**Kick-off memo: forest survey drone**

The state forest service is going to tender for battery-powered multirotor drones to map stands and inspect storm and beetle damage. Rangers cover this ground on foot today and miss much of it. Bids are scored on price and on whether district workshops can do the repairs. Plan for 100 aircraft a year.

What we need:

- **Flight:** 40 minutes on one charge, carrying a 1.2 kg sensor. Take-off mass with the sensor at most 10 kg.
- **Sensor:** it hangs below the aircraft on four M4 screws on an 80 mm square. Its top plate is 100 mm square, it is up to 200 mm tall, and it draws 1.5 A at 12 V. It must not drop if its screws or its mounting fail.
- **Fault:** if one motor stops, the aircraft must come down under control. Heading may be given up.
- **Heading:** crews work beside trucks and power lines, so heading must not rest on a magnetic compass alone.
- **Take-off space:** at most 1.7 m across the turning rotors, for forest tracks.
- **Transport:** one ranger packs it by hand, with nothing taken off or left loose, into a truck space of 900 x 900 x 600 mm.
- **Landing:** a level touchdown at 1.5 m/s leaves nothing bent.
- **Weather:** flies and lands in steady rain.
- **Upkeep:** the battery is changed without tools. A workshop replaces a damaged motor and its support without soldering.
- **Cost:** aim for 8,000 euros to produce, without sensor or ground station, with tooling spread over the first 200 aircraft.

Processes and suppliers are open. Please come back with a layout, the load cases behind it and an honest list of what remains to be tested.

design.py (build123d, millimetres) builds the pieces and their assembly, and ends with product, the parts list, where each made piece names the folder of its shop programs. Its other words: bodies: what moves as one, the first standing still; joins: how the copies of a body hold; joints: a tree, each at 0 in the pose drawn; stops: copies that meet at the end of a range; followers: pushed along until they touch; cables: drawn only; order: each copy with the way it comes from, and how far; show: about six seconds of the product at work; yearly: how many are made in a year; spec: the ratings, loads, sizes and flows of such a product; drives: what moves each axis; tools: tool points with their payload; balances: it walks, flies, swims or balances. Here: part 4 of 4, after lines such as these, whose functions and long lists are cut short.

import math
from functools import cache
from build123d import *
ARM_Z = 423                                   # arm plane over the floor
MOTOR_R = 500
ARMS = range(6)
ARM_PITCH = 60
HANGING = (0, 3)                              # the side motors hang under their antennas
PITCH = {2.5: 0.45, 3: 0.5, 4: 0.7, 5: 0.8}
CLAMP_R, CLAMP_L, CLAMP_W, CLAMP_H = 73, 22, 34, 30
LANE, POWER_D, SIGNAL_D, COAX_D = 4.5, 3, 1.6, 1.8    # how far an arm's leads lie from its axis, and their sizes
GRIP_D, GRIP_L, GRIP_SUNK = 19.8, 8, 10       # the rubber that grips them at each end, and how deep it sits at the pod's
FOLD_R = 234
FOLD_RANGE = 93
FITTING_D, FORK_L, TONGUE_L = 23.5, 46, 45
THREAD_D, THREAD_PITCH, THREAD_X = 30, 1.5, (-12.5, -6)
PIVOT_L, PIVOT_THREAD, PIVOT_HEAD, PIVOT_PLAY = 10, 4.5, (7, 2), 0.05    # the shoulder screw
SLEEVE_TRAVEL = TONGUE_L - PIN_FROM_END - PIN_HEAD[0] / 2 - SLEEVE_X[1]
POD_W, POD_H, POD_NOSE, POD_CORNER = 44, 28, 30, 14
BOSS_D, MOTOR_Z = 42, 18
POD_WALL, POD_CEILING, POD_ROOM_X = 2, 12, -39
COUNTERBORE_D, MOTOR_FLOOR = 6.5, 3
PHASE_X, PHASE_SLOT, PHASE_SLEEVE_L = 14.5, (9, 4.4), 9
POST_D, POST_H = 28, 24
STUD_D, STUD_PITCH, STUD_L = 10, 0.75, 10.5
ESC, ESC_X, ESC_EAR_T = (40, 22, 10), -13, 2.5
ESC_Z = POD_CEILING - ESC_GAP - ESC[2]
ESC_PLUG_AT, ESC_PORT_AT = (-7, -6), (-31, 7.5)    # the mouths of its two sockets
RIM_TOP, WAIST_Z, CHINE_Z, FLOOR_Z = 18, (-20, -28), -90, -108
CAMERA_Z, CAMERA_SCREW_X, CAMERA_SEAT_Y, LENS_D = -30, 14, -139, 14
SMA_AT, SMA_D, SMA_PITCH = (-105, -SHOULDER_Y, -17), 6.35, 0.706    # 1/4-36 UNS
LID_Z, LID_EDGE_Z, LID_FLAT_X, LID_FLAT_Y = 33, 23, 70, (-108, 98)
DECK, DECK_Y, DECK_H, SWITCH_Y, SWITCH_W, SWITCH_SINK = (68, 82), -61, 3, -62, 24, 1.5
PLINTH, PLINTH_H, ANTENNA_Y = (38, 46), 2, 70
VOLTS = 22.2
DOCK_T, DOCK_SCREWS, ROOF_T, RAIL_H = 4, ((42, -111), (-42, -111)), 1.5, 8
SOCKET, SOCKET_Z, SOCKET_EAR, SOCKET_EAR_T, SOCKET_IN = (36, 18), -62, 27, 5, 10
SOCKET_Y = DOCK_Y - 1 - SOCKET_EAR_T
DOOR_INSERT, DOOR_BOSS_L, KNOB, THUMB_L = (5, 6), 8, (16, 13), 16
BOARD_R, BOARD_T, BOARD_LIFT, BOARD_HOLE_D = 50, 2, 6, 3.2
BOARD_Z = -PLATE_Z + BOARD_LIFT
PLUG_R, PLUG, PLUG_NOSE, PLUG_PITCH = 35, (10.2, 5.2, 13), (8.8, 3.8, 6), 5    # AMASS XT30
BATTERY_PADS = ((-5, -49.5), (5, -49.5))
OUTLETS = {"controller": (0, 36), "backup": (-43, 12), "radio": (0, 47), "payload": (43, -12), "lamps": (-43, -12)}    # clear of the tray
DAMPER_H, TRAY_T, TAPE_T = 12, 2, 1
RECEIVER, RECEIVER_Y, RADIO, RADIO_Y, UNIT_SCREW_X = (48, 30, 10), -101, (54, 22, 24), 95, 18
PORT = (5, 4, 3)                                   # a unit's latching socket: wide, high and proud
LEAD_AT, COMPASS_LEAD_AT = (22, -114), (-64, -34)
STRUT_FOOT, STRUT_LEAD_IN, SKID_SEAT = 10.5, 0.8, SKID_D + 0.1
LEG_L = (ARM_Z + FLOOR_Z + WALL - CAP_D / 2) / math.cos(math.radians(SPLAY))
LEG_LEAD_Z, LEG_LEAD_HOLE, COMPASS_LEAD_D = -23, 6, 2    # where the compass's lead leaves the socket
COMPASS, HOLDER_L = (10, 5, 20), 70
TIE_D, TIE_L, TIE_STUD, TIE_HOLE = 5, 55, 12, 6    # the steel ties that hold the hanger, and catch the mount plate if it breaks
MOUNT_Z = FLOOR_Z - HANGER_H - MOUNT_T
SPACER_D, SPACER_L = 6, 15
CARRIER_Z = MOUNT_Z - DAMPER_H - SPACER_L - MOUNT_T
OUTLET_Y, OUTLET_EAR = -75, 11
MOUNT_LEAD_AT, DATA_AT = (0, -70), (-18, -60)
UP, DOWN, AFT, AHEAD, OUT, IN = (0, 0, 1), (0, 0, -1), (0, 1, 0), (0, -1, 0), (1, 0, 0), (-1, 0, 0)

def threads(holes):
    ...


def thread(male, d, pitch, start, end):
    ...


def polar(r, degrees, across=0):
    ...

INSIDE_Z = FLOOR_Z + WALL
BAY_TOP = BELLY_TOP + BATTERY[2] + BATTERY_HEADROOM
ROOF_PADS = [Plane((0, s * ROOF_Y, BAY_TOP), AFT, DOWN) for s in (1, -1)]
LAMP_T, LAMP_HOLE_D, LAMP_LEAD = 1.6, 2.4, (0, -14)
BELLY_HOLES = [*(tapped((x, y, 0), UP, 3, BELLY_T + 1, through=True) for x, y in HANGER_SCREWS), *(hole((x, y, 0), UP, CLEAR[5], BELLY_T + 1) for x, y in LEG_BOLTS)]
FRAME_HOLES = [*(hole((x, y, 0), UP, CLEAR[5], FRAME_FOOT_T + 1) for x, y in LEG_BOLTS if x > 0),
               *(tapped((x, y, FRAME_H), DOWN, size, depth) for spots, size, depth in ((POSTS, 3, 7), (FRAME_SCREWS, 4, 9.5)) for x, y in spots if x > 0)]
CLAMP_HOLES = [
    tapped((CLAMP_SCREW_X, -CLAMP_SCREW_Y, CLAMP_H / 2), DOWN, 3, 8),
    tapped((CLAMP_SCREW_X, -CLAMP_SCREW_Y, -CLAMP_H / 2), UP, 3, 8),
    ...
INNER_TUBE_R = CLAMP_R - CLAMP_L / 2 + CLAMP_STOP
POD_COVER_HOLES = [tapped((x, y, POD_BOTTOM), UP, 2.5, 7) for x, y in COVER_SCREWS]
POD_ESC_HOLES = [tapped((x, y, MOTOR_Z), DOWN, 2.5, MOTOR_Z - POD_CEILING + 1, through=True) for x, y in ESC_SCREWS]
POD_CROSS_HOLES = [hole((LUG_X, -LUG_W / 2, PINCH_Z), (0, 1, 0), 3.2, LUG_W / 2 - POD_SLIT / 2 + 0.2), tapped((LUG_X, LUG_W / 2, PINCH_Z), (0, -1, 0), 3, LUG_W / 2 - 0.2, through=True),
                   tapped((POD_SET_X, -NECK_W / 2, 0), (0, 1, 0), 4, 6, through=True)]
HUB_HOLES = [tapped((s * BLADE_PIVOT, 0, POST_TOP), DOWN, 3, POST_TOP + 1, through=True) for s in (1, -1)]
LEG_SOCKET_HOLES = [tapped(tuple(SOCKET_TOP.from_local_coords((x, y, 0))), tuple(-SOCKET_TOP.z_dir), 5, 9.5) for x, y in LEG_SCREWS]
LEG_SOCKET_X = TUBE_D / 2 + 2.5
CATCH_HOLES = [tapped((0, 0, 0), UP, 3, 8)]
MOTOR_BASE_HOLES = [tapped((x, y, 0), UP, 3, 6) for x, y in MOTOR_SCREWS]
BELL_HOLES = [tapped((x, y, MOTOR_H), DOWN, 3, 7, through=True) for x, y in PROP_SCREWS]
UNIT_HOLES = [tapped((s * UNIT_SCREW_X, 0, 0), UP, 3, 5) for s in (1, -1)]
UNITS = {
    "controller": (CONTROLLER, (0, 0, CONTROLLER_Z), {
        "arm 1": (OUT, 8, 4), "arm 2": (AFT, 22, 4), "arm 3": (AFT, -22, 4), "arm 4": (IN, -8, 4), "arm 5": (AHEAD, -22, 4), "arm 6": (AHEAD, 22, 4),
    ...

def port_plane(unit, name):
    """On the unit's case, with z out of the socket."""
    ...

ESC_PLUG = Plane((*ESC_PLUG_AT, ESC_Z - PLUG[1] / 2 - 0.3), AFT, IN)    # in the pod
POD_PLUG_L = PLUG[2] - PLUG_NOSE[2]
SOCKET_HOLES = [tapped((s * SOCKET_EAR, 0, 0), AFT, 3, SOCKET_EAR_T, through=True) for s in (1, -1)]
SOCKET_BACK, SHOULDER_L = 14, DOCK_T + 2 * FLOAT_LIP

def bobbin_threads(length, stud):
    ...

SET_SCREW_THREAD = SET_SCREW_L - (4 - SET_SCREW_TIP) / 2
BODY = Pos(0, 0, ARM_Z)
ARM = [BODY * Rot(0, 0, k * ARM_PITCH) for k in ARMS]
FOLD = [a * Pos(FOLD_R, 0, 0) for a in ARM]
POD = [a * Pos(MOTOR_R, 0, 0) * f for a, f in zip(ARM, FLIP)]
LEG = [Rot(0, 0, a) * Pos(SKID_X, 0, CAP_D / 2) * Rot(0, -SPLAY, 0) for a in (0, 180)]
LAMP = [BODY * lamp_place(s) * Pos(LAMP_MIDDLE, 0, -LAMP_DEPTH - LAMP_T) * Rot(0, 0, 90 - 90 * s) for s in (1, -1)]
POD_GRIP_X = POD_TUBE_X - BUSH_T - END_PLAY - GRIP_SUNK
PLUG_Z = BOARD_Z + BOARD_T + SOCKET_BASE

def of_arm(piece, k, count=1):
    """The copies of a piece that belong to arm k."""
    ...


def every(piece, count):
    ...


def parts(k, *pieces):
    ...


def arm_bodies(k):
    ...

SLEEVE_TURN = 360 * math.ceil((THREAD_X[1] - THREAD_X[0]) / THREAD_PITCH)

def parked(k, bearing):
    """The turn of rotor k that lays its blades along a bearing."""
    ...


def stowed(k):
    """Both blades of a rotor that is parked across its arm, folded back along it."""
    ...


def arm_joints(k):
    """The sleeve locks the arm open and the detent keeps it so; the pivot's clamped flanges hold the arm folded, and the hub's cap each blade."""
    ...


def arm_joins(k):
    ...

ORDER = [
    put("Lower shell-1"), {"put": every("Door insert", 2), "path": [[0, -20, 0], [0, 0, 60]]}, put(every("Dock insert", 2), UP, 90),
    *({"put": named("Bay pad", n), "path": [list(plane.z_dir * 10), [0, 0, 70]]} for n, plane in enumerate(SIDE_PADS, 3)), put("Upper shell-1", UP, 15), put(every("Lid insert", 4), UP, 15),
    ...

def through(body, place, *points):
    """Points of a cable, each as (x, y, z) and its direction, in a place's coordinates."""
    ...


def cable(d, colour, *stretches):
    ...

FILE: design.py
def port(unit, name, across=0, leaving=True):
    """The mouth of a unit's socket, and the way that a lead leaves or enters it."""
    plane = port_plane(unit, name)
    return plane.from_local_coords((across, 0, PORT[2])) + Vector(UNITS[unit][1]), plane.z_dir * (1 if leaving else -1)


def inside(*points):
    return through("frame", BODY, *points)


def ribbon(name, pins, across, points, end):
    """The leads from a plug on the power board, side by side. pins: the place in the plug and the colour of each; end: its last stretch, from that place."""
    x, y = OUTLETS[name]
    return [cable(1.2, colour, inside(((x + u, y, OUTLET_Z), UP), *((Vector(at) + Vector(across) * u, along) for at, along in points)), end(u)) for u, colour in pins]


COIL_R, COIL_QUARTERS, COIL_START = 7, 10, FOLD_R + TONGUE_L
BRAID_D, BRAID_Y, BRAID_X, BEND_X = 7, -5, (-30, 24), 12
LOOP_R = 3 * POWER_D
POLES = ("red", "black")
OUTLET_Z = BOARD_Z + BOARD_T + 8
DUCT_Z = BAY_TOP + ROOF_T + 2                      # leads that run aft lie on the bay's roof
LOOP_Z = 22.5                                      # and those of the lid in loops on the upper plate, which let it be lifted 100


def along_arm(k, bearing, d):
    """From the root clamp through the fold to the grip at the pod; bearing: a lead's place round the arm's axis, from its y.
    A quarter turn stacks the thick leads along the pivot and takes the coaxial one to the outside of the bend, where the braid gathers all four: folded, it bends at 24 and the coaxial lead at 26.
    In the outer tube they lie in a helix, which gives the 16 mm that folding draws, and which an elastic cord pulls back."""
    folded, end = bearing + (-90 if k in HANGING else 90), MOTOR_R + POD_GRIP_X - GRIP_L
    step = (end - COIL_START) / (COIL_QUARTERS + 1)
    lane = lambda angle, *places: (((x, *polar(LANE, angle)), OUT) for x in places)
    gathered = lambda *places: ((Vector(FOLD_R + x, *polar(1.5 if d == POWER_D else 2.2, folded)) + Vector(0, BRAID_Y), OUT) for x in places)
    coil = [((COIL_START + (n + 0.5) * step, *polar(COIL_R, folded + 90 * n)), (step, *polar(0, folded + 90 * n, COIL_R * math.pi / 2))) for n in range(1, COIL_QUARTERS)]
    return [*through("frame", ARM[k], *lane(bearing, INNER_TUBE_R, CLAMP_R + CLAMP_L), *gathered(BRAID_X[0], -BEND_X)),
            *through(f"arm {k + 1}", ARM[k], *gathered(BEND_X, BRAID_X[1]), *lane(folded, COIL_START), *coil, *lane(folded + 90 * COIL_QUARTERS, end, end + GRIP_L))]


def arm_cables(k):
    """The thick leads rise from their plug in an arch, and turn back to the pod's in a loop: either plug can be drawn and pushed home without straining them."""
    arm, top, esc_out = f"arm {k + 1}", PLUG_Z + PLUG[2], ESC_X + ESC[0] / 2
    x, y, z = ESC_PLUG.origin + Vector(POD_PLUG_L, 0, 0)
    leads = []
    for s, colour, level in ((1, "black", z - 4), (-1, "red", z)):
        pin, back = y - s * PLUG_PITCH / 2, y + PLUG_PITCH / 2 + 2 * LOOP_R
        arch = [((PLUG_R, s * PLUG_PITCH / 2, top), UP), ((PLUG_R + LOOP_R, s * PLUG_PITCH / 2, top + LOOP_R), OUT), ((PLUG_R + 2 * LOOP_R, s * (LANE - 1), top), DOWN),
                ((PLUG_R + 3 * LOOP_R, s * LANE, 0), OUT)]
        loop = [((ESC_X - ESC[0] / 2 - 3, 0, max(level + 0.5, -LANE)), OUT), ((x, back, level), OUT), ((x + (back - pin) / 2, (back + pin) / 2, (level + z) / 2), (0, -1, (z - level) / (back - pin))), ((x, pin, z), IN)]
        leads.append(cable(POWER_D, colour, through("frame", ARM[k], *arch), along_arm(k, 90 - 90 * s, POWER_D), through(arm, POD[k], *loop)))
    side = -1 if k % 3 == 1 else 1    # of the arch, where the controller's socket lies
    leads.append(cable(SIGNAL_D, "white", inside(port("controller", arm)), through("frame", ARM[k], ((PLUG_R + LOOP_R, side * 8, top), (1, 0, -0.3)), ((PLUG_R + 2 * LOOP_R + 2, side * 6, 6), (1, -side * 0.8, -0.2))),
                       along_arm(k, 90, SIGNAL_D), through(arm, POD[k], ((POD_ROOM_X, LANE, -0.8), (1, 0.15, 0)), ((*ESC_PORT_AT, ESC_Z - PORT[1] / 2), OUT))))
    leads += [cable(2, "black", through(arm, POD[k], ((esc_out, y, ESC_Z + 2), OUT), ((PHASE_X, y, MOTOR_Z - MOTOR_FLOOR - 3), UP), ((PHASE_X, y, MOTOR_Z + 9), UP))) for y in (-2.2, 0, 2.2)]
    if k in HANGING:
        s = 1 if k == 0 else -1
        leads.append(cable(COAX_D, "brown", inside(port("receiver", arm), ((s * 26, -52, 26), (s * 0.4, 1, 0)), ((s * 36, -18, 21), (s * 0.5, 1, -0.5)), ((s * 48, -8, 3), (s * 0.7, 0.3, -1))),
                           along_arm(k, 270, COAX_D), through(arm, POD[k], ((POD_ROOM_X, -LANE, -1), (1, 0, -0.2)), ((-16, -3, -7), OUT), ((0, 0, -18), DOWN), ((0, 0, STUD_L - POD_H / 2 - POST_H), DOWN))))
    braid = [through(body, FOLD[k], *(((x, BRAID_Y, 0), OUT) for x in places)) for body, places in (("frame", (BRAID_X[0], -BEND_X)), (arm, (BEND_X, BRAID_X[1])))]
    cord = through(arm, ARM[k], ((FOLD_R + BRAID_X[1], BRAID_Y, 0), OUT), ((COIL_START, 0, 0), OUT), ((MOTOR_R + POD_GRIP_X - GRIP_L, 0, 0), OUT))
    return [*leads, cable(BRAID_D, "black", *braid), {"d": 2, "finish": "grey rubber", "through": cord}]


def compass_lead():
    """Up the left strut, past its bolt, out of the socket, and through a drip loop into the floor."""
    (x, y), way_z = COMPASS_LEAD_AT, LEG_L + LEG_LEAD_Z
    strut = [((0, 0, STRUT_FOOT + HOLDER_L), UP), ((-5, 0, way_z - 40), UP), ((-5, 0, way_z - 10), UP), ((5, 0, way_z), OUT), ((LEG_SOCKET_X + 2, 0, way_z), OUT)]
    loop = [((-98, -1, -121), (-1, 0, -0.6)), ((-109, -6, -146), (0, -0.3, -1)), ((-97, -20, -165), (1, -0.7, 0)), ((-72, -32, -140), (0.5, -0.15, 1)), ((x, y, FLOOR_Z - 4), UP), ((x, y, INSIDE_Z + 4), UP)]
    return cable(COMPASS_LEAD_D, "black", through("frame", LEG[1], *strut),
                 inside(*loop, ((-76, -32, -60), (-0.2, 0.2, 1)), ((-79.5, -24, -33), (0, 0.2, 1)), ((-84, -22, -12), UP), ((-68, -21, 11.5), (1, 0.1, 0.1)), ((-52, -20, 13.4), (1, 0.2, 0.3)), ((-42, -17, 23), (1, 0.2, 0.4)), port("controller", "compass", leaving=False)))


def to_payload(x, y):
    """Down through both grommets, at a place in their bore."""
    heights = ((LEAD_AT, (-50, FLOOR_Z - 6)), (MOUNT_LEAD_AT, (MOUNT_Z + 6, MOUNT_Z - 3)))
    return [((u + x, v + y, z), DOWN) for (u, v), levels in heights for z in levels]


def round_the_side(s):
    """From a plug at the board's side, between root clamp and standoff, and forward under the front arm."""
    return [((s * 52, -17, 9), (s, -0.6, 0)), ((s * 66, -26, 4), (s, -0.7, -0.3)), ((s * 79, -48, -4), AHEAD), ((s * 70, -88, -19), (-s * 0.6, -1, -0.2))]


def body_cables():
    cups_y, cups_z = SOCKET_Y - SOCKET_BACK + 4, SOCKET_Z + SOCKET[1] / 2
    into = lambda unit, name, across=0: port(unit, name, across, False)
    lamp_end = lambda place, middle: lambda u: through("frame", place, *(((1.8 * (middle - u), LAMP_LEAD[1], z), UP) for z in (-10, 0)))
    data_end = lambda x, y: ((DATA_AT[0] + x, DATA_AT[1] + y, CARRIER_Z + STUD_L - 2), DOWN)
    return [
        *(cable(6, colour, inside(((2 * x, cups_y, cups_z), UP), ((1.4 * x, cups_y, -7), UP), ((1.4 * x, cups_y + 18, 11), AFT), ((x, y - 18, 11), AFT), ((x, y, BOARD_Z + BOARD_T), DOWN)))
          for (x, y), colour in zip(BATTERY_PADS, POLES)),
        cable(2, "grey", inside(((0, cups_y, cups_z), UP), ((0, cups_y, -7), UP), ((0, cups_y + 18, 11), AFT), into("controller", "battery"))),
        *ribbon("controller", zip(range(5, -6, -2), ("red", "red", "yellow", "yellow", "black", "black")), OUT, [], lambda u: inside(into("controller", "power", u))),
        *ribbon("backup", zip((-1, 1), POLES), AFT, [((-38, 10, 12), (1, 0, 0.5))], lambda u: inside(into("controller", "backup", u))),
        *ribbon("radio", zip((-1.25, 1.25), POLES), OUT, [((0, 55, 7), AFT)], lambda u: inside(into("radio", "power", u))),
        *ribbon("lamps", zip((-3, -1), POLES), UP, round_the_side(-1), lamp_end(LAMP[1], -2)),
        *ribbon("lamps", zip((1, 3), POLES), UP, [*round_the_side(-1), ((-30, -112, -14), OUT), ((30, -112, -14), OUT)], lamp_end(LAMP[0], 2)),
        cable(2, "grey", inside(port("controller", "radio"), into("radio", "controller"))),
        cable(2, "grey", inside(port("controller", "receiver"), into("receiver", "controller"))),
        cable(1.6, "white", inside(port("controller", "switch"), ((-48, -46, LOOP_Z), (-1, -0.3, 0)), ((-68, -66, LOOP_Z), AHEAD), ((-50, -84, LOOP_Z), OUT), ((-26, -66, 21), (1, 0.5, 0)),
                                   ((-6, SWITCH_Y, 18.5), OUT), ((0, SWITCH_Y, LID_Z + DECK_H - SWITCH_SINK - STUD_L + 1), UP))),
        cable(1.8, "brown", inside(port("radio", "antenna"), ((23, RADIO_Y, LOOP_Z), OUT), ((58, 88, LOOP_Z), (1, -0.6, 0)), ((68, 60, LOOP_Z), AHEAD), ((50, 44, LOOP_Z), IN), ((22, 64, LOOP_Z), (-1, 0.6, 0)),
                                   ((6, ANTENNA_Y, 18.5), IN), ((0, ANTENNA_Y, LID_Z + PLINTH_H - STUD_L), UP))),
        cable(1.8, "brown", inside(port("radio", "whip"), ((-55, 88, -16), (-1, -0.5, -0.2)), ((-78, 50, -21), AHEAD), ((-95, 12, -18), (-0.6, -1, 0)), ((SMA_AT[0], SMA_AT[1] + 6, SMA_AT[2]), AHEAD))),
        cable(2, "grey", inside(((0, CAMERA_SEAT_Y + 12, CAMERA_Z + 5), AFT), ((-20, -114, DUCT_Z), (-1, 0.6, 0)), ((-28, -98, DUCT_Z), AFT), ((-28, 76, DUCT_Z), AFT), ((-44, 98, -14), (-0.3, 0.3, 1)), into("radio", "camera"))),
        cable(3, "red", inside(((*OUTLETS["payload"], OUTLET_Z + 1), UP), *round_the_side(1), ((40, -114, -28), (-1, -0.3, -0.7)), *to_payload(0, -2.4), ((0, OUTLET_Y, CARRIER_Z + PLUG[1] / 2), DOWN))),
        cable(2, "black", inside(port("controller", "payload"), ((13, -60, 3), AHEAD), ((17, -98, -4), (0.1, -1, -0.5)), *to_payload(-2.6, 0.6), data_end(-2, 0))),
        cable(2, "black", inside(port("receiver", "payload"), ((36, -106, 13), (0, -0.4, -1)), ((24, -111, -22), (-0.3, 0, -1)), *to_payload(0, 2.6), data_end(0, 2))),
        cable(2, "black", inside(port("radio", "payload"), ((44, 98, -14), (-0.3, -0.3, -1)), ((28, 76, DUCT_Z), AHEAD), ((28, -102, DUCT_Z), AHEAD), *to_payload(2.6, 0.6), data_end(2, 0)))]


BLACK, SILVER = "#1b1b1d paint", "aluminium 6061-T6"
ANODISED, CARBON = "#1f1f21 anodised", "#19191a anodised"
AL, STRONG_AL, PRINTED, STAINLESS = "aluminium 6061-T6", "aluminium 7075-T6", "PA12", "stainless steel 304"
STUD_THREAD = [thread(True, STUD_D, STUD_PITCH, (0, 0, 0), (0, 0, -STUD_L))]
WHIP_UNIT = "telemetry whip antenna 920 MHz with right-angle SMA plug"
PLUNGER_UNIT = "press-fit ball plunger 4 x 5 with collar, stainless, 2.5 to 6 N"
MOTOR_UNIT = "brushless outrunner motor 4508, 335 rpm/V, 6S, 31 A peak"


def made(folder, material, finish, **more):
    return {"folder": folder, "material": material, "finish": finish, **more}


def bought(name, finish, material, grams, **more):
    return {"bought": name, "finish": finish, "material": material, "grams": grams, **more}


STANDARD = {
    "ISO7380 M3x6": ("Standoff screw", "Board screw", "Roof screw", "Root screw", "Unit screw", "Damper screw", "Tie screw"),
    "ISO7380 M3x8": ("Dock screw", "Lower clamp screw", "Upper clamp screw", "Motor screw", "Mount screw", "Carrier screw"),
    "ISO7380 M3x10": ("Lid screw", "Outlet screw", "Bracket screw"),
    "ISO7380 M3x12": ("Pod pinch screw",), "ISO7380 M3x14": ("Blade screw",), "ISO7380 M3x18": ("Hub screw",), "ISO7380 M4x10": ("Frame screw",),
    "ISO7380 M2.5x8": ("Controller screw",), "ISO10642 M2.5x8": ("Cover screw",),
    "ISO4762 M3x25": ("Root pinch screw",), "ISO4762 M3x30": ("Leg bolt",), "ISO4762 M4x35": ("Strut bolt",), "ISO4762 M5x20": ("Leg screw",),
    "ISO10511 M3": ("Leg nut", "Carrier nut"), "ISO10511 M4": ("Strut nut",), "ISO4032 M3": ("Pivot nut",), "ISO4035 M3": ("Blade nut",), "CLINCH M4": ("Payload nut",),
    "TAPPING 2.2x6.5": ("Lamp screw", "Camera screw"), "INSERT M3x5": ("Lid insert", "Dock insert", "Roof insert", "Hanger insert"), "INSERT M4x6": ("Door insert",),
    "ISO4035 M10x0.75": ("Antenna nut", "Switch nut", "Data nut"), "ISO7089 M3": ("Hanger washer",),
    "STANDOFF M3x8": ("Board standoff",), "ORING 23x1.5": ("Sleeve ring",), "ORING 10x2": ("Stud seal",), "ORING 14x1.5": ("Camera seal",)}
BLACKENED = ("Lid screw", "Cover screw", "Hub screw", "Blade screw", "Blade nut", "Pod pinch screw", "Leg bolt", "Leg nut", "Strut bolt", "Strut nut", "Damper screw")


def standard(piece, size):
    """Screws, nuts and pins are stainless, for the rain."""
    if size.startswith(("INSERT", "STANDOFF", "ORING")):
        return {"bought": size}
    return {"bought": size, "material": STAINLESS, "finish": "blackened steel" if piece in BLACKENED else STAINLESS}


product = {
    "name": "Six-rotor survey drone with folding arms",
    "yearly": 100,
    "balances": True,
    "pieces": {
        "Lower shell": made("lower_shell", PRINTED, BLACK), "Upper shell": made("upper_shell", PRINTED, BLACK), "Nose panel": made("nose_panel", PRINTED, BLACK),
        "Lid": made("lid", PRINTED, BLACK), "Battery door": made("door", PRINTED, BLACK), "Battery dock": made("dock", PRINTED, "dark grey plastic"),
        "Lid gasket": made("gasket", "foam", "black rubber"), "Door pad": made("door_pad", "foam", "black rubber"), "Controller pad": made("controller_pad", "foam", "grey rubber"),
        "Bay pad": made("bay_pad", "foam", "grey rubber"), "Pod gasket": made("pod_gasket", "foam", "black rubber"),
        "Right lens": made("right_lens", "resin", "#d0101c plastic"), "Left lens": made("left_lens", "resin", "#d0101c plastic"),
        "Lamp board": made("lamp_board", "FR4", "FR4"), "Power board": made("power_board", "FR4", "FR4"),
        "Belly plate": made("belly_plate", AL, ANODISED, threads=threads(BELLY_HOLES)), "Side frame": made("side_frame", AL, ANODISED, threads=threads(FRAME_HOLES)),
        "Lower plate": made("lower_plate", AL, CARBON), "Upper plate": made("upper_plate", AL, CARBON), "Controller tray": made("tray", AL, CARBON),
        "Root clamp": made("root_clamp", AL, ANODISED, threads=threads(CLAMP_HOLES)),
        "Inner tube": made("inner_tube", AL, CARBON), "Outer tube": made("outer_tube", AL, CARBON), "Strut": made("strut", STRONG_AL, CARBON), "Skid": made("skid", STRONG_AL, CARBON),
        "Fold fork": made("fold_fork", STRONG_AL, ANODISED, threads=[thread(True, THREAD_D, THREAD_PITCH, (THREAD_X[0], 0, 0), (THREAD_X[1], 0, 0))]),
        "Fold tongue": made("fold_tongue", STRONG_AL, ANODISED),
        "Lock sleeve": made("sleeve", AL, "#2a2a2c anodised", threads=[thread(False, THREAD_D, THREAD_PITCH, (THREAD_X[0], 0, 0), (THREAD_X[1], 0, 0))]),
        "Motor pod": made("pod", AL, ANODISED, threads=threads(POD_COVER_HOLES + POD_ESC_HOLES + POD_CROSS_HOLES)),
        "Loom bush": made("loom_bush", PRINTED, "dark grey plastic"), "Fold liner": made("fold_liner", PRINTED, "dark grey plastic"), "Compass holder": made("compass_holder", PRINTED, "dark grey plastic"),
        "Pod cover": made("pod_cover", PRINTED, BLACK), "Antenna cover": made("antenna_cover", PRINTED, BLACK),
        "Hub": made("hub", AL, ANODISED, threads=threads(HUB_HOLES)), "Hub cap": made("hub_cap", AL, ANODISED), "Blade washer": made("blade_washer", "PTFE", "black plastic"),
        "Blade CCW": made("blade_ccw", "PA6-GF30", "#4c4c4e plastic"), "Blade CW": made("blade_cw", "PA6-GF30", "#4c4c4e plastic"),
        "Leg socket": made("leg_socket", AL, ANODISED, threads=threads(LEG_SOCKET_HOLES)), "Tee": made("tee", AL, ANODISED), "Skid cap": made("skid_cap", "rubber EPDM", "black rubber"),
        "Payload hanger": made("hanger", PRINTED, BLACK), "Mount plate": made("mount_plate", AL, CARBON), "Payload carrier": made("carrier", AL, CARBON),
        "Catch pin": made("catch_pin", AL, ANODISED, threads=threads(CATCH_HOLES)),
        "Spacer": made("spacer", AL, SILVER, threads=[thread(False, 3, 0.5, (0, 0, 0), (0, 0, SPACER_L))]), "Tether bracket": made("bracket", "aluminium 5052-H32", "aluminium 5052-H32"),
        "Motor base": bought(MOTOR_UNIT, SILVER, AL, 30, threads=threads(MOTOR_BASE_HOLES)), "Motor stator": bought(MOTOR_UNIT, "copper", "electrical steel M270-35A", 68),
        "Motor lower bearing": bought(MOTOR_UNIT, "stainless steel 420", "bearing steel 100Cr6", 2), "Motor upper bearing": bought(MOTOR_UNIT, "stainless steel 420", "bearing steel 100Cr6", 2.5),
        "Motor shaft": bought(MOTOR_UNIT, "stainless steel 420", "stainless steel 420", 5.5), "Motor bell": bought(MOTOR_UNIT, SILVER, AL, 18, threads=threads(BELL_HOLES)),
        "Motor magnet ring": bought(MOTOR_UNIT, "#101010 paint", "mild steel S235", 36),
        "Speed controller": bought("potted brushless speed controller 6S 40 A, IP67, with motor current limit, XT30 input, heat spreader and mounting ears", "#202848 plastic", "FR4", 24),
        "Thermal pad": bought("self-adhesive thermal gap pad 38 x 20 x 1", "grey rubber", "silicone", 1.8),
        "Antenna": bought("active GNSS helix antenna L1/L2, 25 x 68, stud M10 x 0.75", "#121212 plastic", "PC", 22, threads=STUD_THREAD),

        "Radio antenna": bought("omnidirectional antenna 2.4 GHz 50 ohm, 25 x 68, stud M10 x 0.75", "#121212 plastic", "PC", 18, threads=STUD_THREAD),
        "Whip": bought(WHIP_UNIT, "#18181a plastic", "ABS", 5), "Whip elbow": bought(WHIP_UNIT, "brass C360", "brass C360", 4, threads=[thread(False, SMA_D, SMA_PITCH, (0, 0, 3), (0, 0, 8))]),
        "Safety switch": bought("lit safety push switch with buzzer 5 V", "#b01824 plastic", "PC", 5, threads=[thread(True, STUD_D, STUD_PITCH, (0, 0, 0), (0, 0, 1 - STUD_L))]),
        "Camera": bought("pilot camera 19 mm, 5 V 1 W", "#0c0c10 plastic", "ABS", 9),
        "Flight controller": bought("flight controller with gyroscopes, barometer, compass port and two supply inputs, 5 V 3 W", "#d86818 plastic", "ABS", 42),
        "Compass": bought("potted three-axis magnetometer, I2C, 5 V 0.05 W", "#202848 plastic", "FR4", 2),
        "Satellite receiver": bought("dual-antenna RTK satellite receiver 5 V 1 W", "dark grey paint", AL, 25, threads=threads(UNIT_HOLES)),
        "Radio": bought("control and video radio 2.4 GHz with telemetry on 920 MHz, 12 V 8 W", "#60646c paint", AL, 55, threads=threads(UNIT_HOLES)),
        "Battery": bought("lithium battery pack 6S 22.2 V 30 Ah with protection board, fuse, thermistor and SMBus gauge", "#303438 plastic", "PC", 2600),
        "Battery socket": bought("anti-spark blind-mate battery socket, 2 poles 120 A, 200 A peak, and 4 signal pins", "#e0b818 plastic", "PA6", 30, threads=threads(SOCKET_HOLES)),
        "Socket bush": bought("flanged rubber isolating bush 4 x 9 x 2", "black rubber", "rubber", 0.25),
        "Socket screw": bought("wafer-head shoulder screw M3, shoulder 4 x 6", STAINLESS, STAINLESS, 2.5, threads=[thread(True, 3, 0.5, (0, 0, 0), (0, 0, -4))]),
        "Data socket": bought("push-pull panel socket 12 pins, M10 x 0.75", "dark grey paint", AL, 4, threads=[thread(True, STUD_D, STUD_PITCH, (0, 0, 0), (0, 0, STUD_L - 2))]),
        "Arm socket": bought("XT30UPB upright board socket 30 A", "#e0b818 plastic", "PA6", 1), "Arm plug": bought("XT30U male plug 30 A", "#e0b818 plastic", "PA6", 1),
        "Pod plug": bought("XT30U female plug 30 A", "#e0b818 plastic", "PA6", 1),
        "Payload outlet": bought("XT30 panel socket 12 V", "#e0c030 plastic", "PA6", 3),
        "Telemetry socket": bought("SMA bulkhead socket 50 ohm", "brass C360", "brass C360", 3, threads=[thread(True, SMA_D, SMA_PITCH, (0, 0, start), (0, 0, end)) for start, end in ((0, -6), (2, 8))]),
        "Telemetry nut": bought("SMA nut 1/4-36", "brass C360", "brass C360", 0.4, threads=[thread(False, SMA_D, SMA_PITCH, (0, 0, 0), (0, 0, 2))]),
        "Floor grommet": bought("split rubber grommet 9 x 12 x 2", "black rubber", "rubber", 0.4), "Mount grommet": bought("split rubber grommet 9 x 12 x 1.5", "black rubber", "rubber", 0.4),
        "Loom grip": bought("split four-hole sealing insert for an M25 cable gland", "black rubber", "rubber", 2),
        "Leg grommet": bought("push-in rubber grommet for a 6 mm hole and a 2 mm lead", "black rubber", "rubber", 0.3),
        "Pivot pin": bought("low-head shoulder screw M3, shoulder 4 x 10", STAINLESS, STAINLESS, 1.7, threads=[thread(True, 3, PITCH[3], (0, 0, -PIVOT_L), (0, 0, -PIVOT_L - PIVOT_THREAD))]),
        "Pivot spring": bought("conical spring washer DIN 6796 M3, free height 0.85", STAINLESS, "stainless spring steel 301", 0.14, flexible=True),
        "Pivot bush": bought("flanged bronze bush 4 x 5.5 x 3, flange 9 x 0.75", "phosphor bronze", "phosphor bronze", 0.55),
        "Detent plunger": bought(PLUNGER_UNIT, STAINLESS, "stainless steel 303", 0.25), "Detent ball": bought(PLUNGER_UNIT, "stainless steel 420", "stainless steel 420", 0.11),
        **{piece: bought("round-head grooved pin ISO 8746 2.5 x 3", STAINLESS, STAINLESS, 0.3) for piece in ("Fork pin", "Tongue pin")},
        **{piece: bought("cone-point set screw ISO 4027 M4 x 5", "blackened steel", STAINLESS, 0.3, threads=[thread(True, 4, PITCH[4], (0, 0, 0), (0, 0, -SET_SCREW_THREAD))]) for piece in ("Root set screw", "Pod set screw")},
        "Cap washer": bought("large washer ISO 7093 M3", "blackened steel", STAINLESS, 0.35),
        "Blade bush": bought("wrapped bronze bush 6 x 7 x 4, PTFE lined", "phosphor bronze", "phosphor bronze", 0.3),
        "Hanger sleeve": bought("plain spacer 3.2 x 5 x 8", SILVER, AL, 0.25),
        "Hanger tie": bought("round stainless standoff M3 x 55, 5 across, with 12 mm stud", STAINLESS, STAINLESS, 9, threads=bobbin_threads(TIE_L, TIE_STUD)),
        "Tie washer": bought("large washer ISO 7093 M3", STAINLESS, STAINLESS, 0.35),
        "Blade strap": bought("hook-and-loop cinch strap 16 x 350, red", "#b01824 plastic", "PA6", 5),
        "Phase sleeve": bought("silicone sleeving 6 x 7, 9 long", "black rubber", "silicone", 0.1),
        "Thumb screw": bought("knurled thumb screw M4 x 16, head 16 x 13", "#1b1b1d plastic", "stainless steel 304", 5, threads=[thread(True, 4, PITCH[4], (0, 0, 0), (0, 0, -THUMB_L))]),
        "Screw retainer": bought("nylon retaining washer for M4", "black plastic", "PA6", 0.05, threads=[thread(False, 4, PITCH[4], (0, 0, 0), (0, 0, 0.8))]),
        "Standoff": bought("round standoff M3 x 30, male and female", "#a01820 paint", AL, 2.4, threads=bobbin_threads(CLAMP_H, 8)),
        # The four balls carry 60 g at 39 Hz, midway between the arms' flapping at 22 to 26 Hz and the rotors' 62 Hz in hover
        "Controller damper": bought("hollow damping ball 12 x 12, high-damping silicone, 0.9 N/mm", "#3060b0 plastic", "silicone", 0.6),
        "Payload damper": bought("vibration damper 10 x 12, M3 male and female", "black rubber", "silicone", 2.5, threads=bobbin_threads(DAMPER_H, 6)),
        **{piece: standard(piece, size) for size, pieces in STANDARD.items() for piece in pieces}},
    "bodies": {"frame": ["Lower shell-1"], **{name: members for k in ARMS for name, members in arm_bodies(k).items()}},
    "joins": [
        *(join for k in ARMS for join in arm_joins(k)),
        ["Upper shell-1", "Lower shell-1", "glue"], ["Nose panel-1", "Upper shell-1", "glue"], ["Nose panel-1", "Lower shell-1", "glue"],
        *([copy, "Upper shell-1", "press"] for copy in every("Lid insert", 4)),
        *([copy, "Lower shell-1", "press"] for copy in (*every("Dock insert", 2), *every("Door insert", 2))),
        *([copy, "Payload hanger-1", "press"] for copy in every("Hanger insert", 4)),
        *([copy, "Battery dock-1", "press"] for copy in every("Roof insert", 4)),
        *([copy, "Lower plate-1", "press"] for copy in every("Board standoff", 4)),
        *([copy, "Payload carrier-1", "press"] for copy in every("Payload nut", 4)),
        *([f"Bay pad-{n}", "Battery dock-1" if n <= len(ROOF_PADS) else "Lower shell-1", "glue"] for n in range(1, 7)), ["Compass-1", "Compass holder-1", "glue"],
        *([f"Leg grommet-{n}", f"Leg socket-{n}", "press"] for n in (1, 2)),
        ["Right lens-1", "Upper shell-1", "glue"], ["Left lens-1", "Upper shell-1", "glue"], *([pad, "Battery door-1", "glue"] for pad in every("Door pad", 2)),
        ["Controller pad-1", "Controller tray-1", "glue"], ["Flight controller-1", "Controller pad-1", "glue"],
        *([cap, f"Skid-{k + 1}", "press"] for k in (0, 1) for cap in of_arm("Skid cap", k, 2))],
    "joints": [joint for k in ARMS for joint in arm_joints(k)],
    "stops": [stop for k in ARMS for stop in (
        *({"joint": f"fold {k + 1}", "at": at, "between": parts(k, "Fold tongue", "Fold fork")} for at in (0, FOLD_RANGE)),
        {"joint": f"sleeve {k + 1}.slide", "at": 0, "between": parts(k, "Lock sleeve", "Fold tongue")},
        {"joint": f"sleeve {k + 1}.slide", "at": SLEEVE_TRAVEL, "between": [*parts(k, "Lock sleeve"), of_arm("Tongue pin", k, 2)[0]]})],
    "followers": [{"joint": f"detent {k + 1}", "between": parts(k, "Detent ball", "Lock sleeve"), "toward": 1} for k in ARMS],
    # 335 rpm/V gives 0.0285 N m/A. At 8.65 kg a rotor hovers at 3750 rpm with 14 N and 0.3 N m; full throttle is 6300 rpm, 40 N and 0.85 N m at 31 A.
    "drives": [{"joint": f"rotor {k + 1}", "by": parts(k, "Motor stator", "Motor magnet ring"), "rated": 0.4, "peak": 0.85, "speed": 37800} for k in ARMS],
    "tools": [{"on": "Payload carrier-1", "at": [0, 0, ARM_Z + CARRIER_Z], "payload_kg": 1.2}],
    # Rails
    #   22.2 V from the battery, 41 A in hover: battery socket, two 8 AWG leads, the power board's shunts, which U5 reads; from there a 16 AWG pair with an XT30 plug at each end to each
    #     40 A speed controller, and three phase leads to its motor. The speed controllers hold each motor to 23 A, or about 30 N, and the flight controller holds the battery's current to 120 A.
    #     They sense the rotor by its back voltage: no encoders, no brakes.
    #   5 V 3 A from U1: flight controller, which passes it to the satellite receiver, the compass and the safety switch.
    #   5 V 3 A from U4: the flight controller's backup input; the two lamp boards, through the resettable 0.2 A fuse F2.
    #   12 V 3 A from U2: radio, which feeds the camera.
    #   12 V 2 A from U3, which limits itself and is fed through the 3 A fuse F1: the payload outlet.
    # Signals
    #   The flight controller sends pulses to each speed controller on a white pair, and has serial leads to receiver and radio.
    #   Its heading comes from the two side antennas and, when they drop out, from the compass in the left leg, on a screened I2C lead.
    #   It reads the battery's voltage and current on the yellow leads, and its charge and temperature from its gauge, through the socket's signal pins.
    #   The payload's data socket has trigger and gimbal control from the flight controller, time pulse and event mark from the receiver, and video to the radio.
    #   The safety switch, or the radio's disarm command, stops the pulses, and with them all six motors; pulling the battery isolates everything.
    #   Coaxial leads join the receiver to the two side antennas, and the radio to the lid's antenna and the whip.
    "cables": [*(lead for k in ARMS for lead in arm_cables(k)), *body_cables(), compass_lead()],
    "order": ORDER,
    "show": [
        {"move": {name: 1800 + turn for k in ARMS for name, turn in parked(k, k * ARM_PITCH + 90).items()}, "seconds": 3.6, "steady": True},
        {"move": {**{f"sleeve {k + 1}.turn": SLEEVE_TURN for k in ARMS}, **{f"sleeve {k + 1}.slide": SLEEVE_TRAVEL for k in ARMS}, **{name: turn for k in ARMS for name, turn in stowed(k).items()}}, "seconds": 1.1},
        {"move": {f"fold {k + 1}": 90 for k in ARMS}, "seconds": 1.5}],
    "spec": {
        "grams": 7450,
        "volts": VOLTS, "watts": 900, "run_hours": 0.67},
}
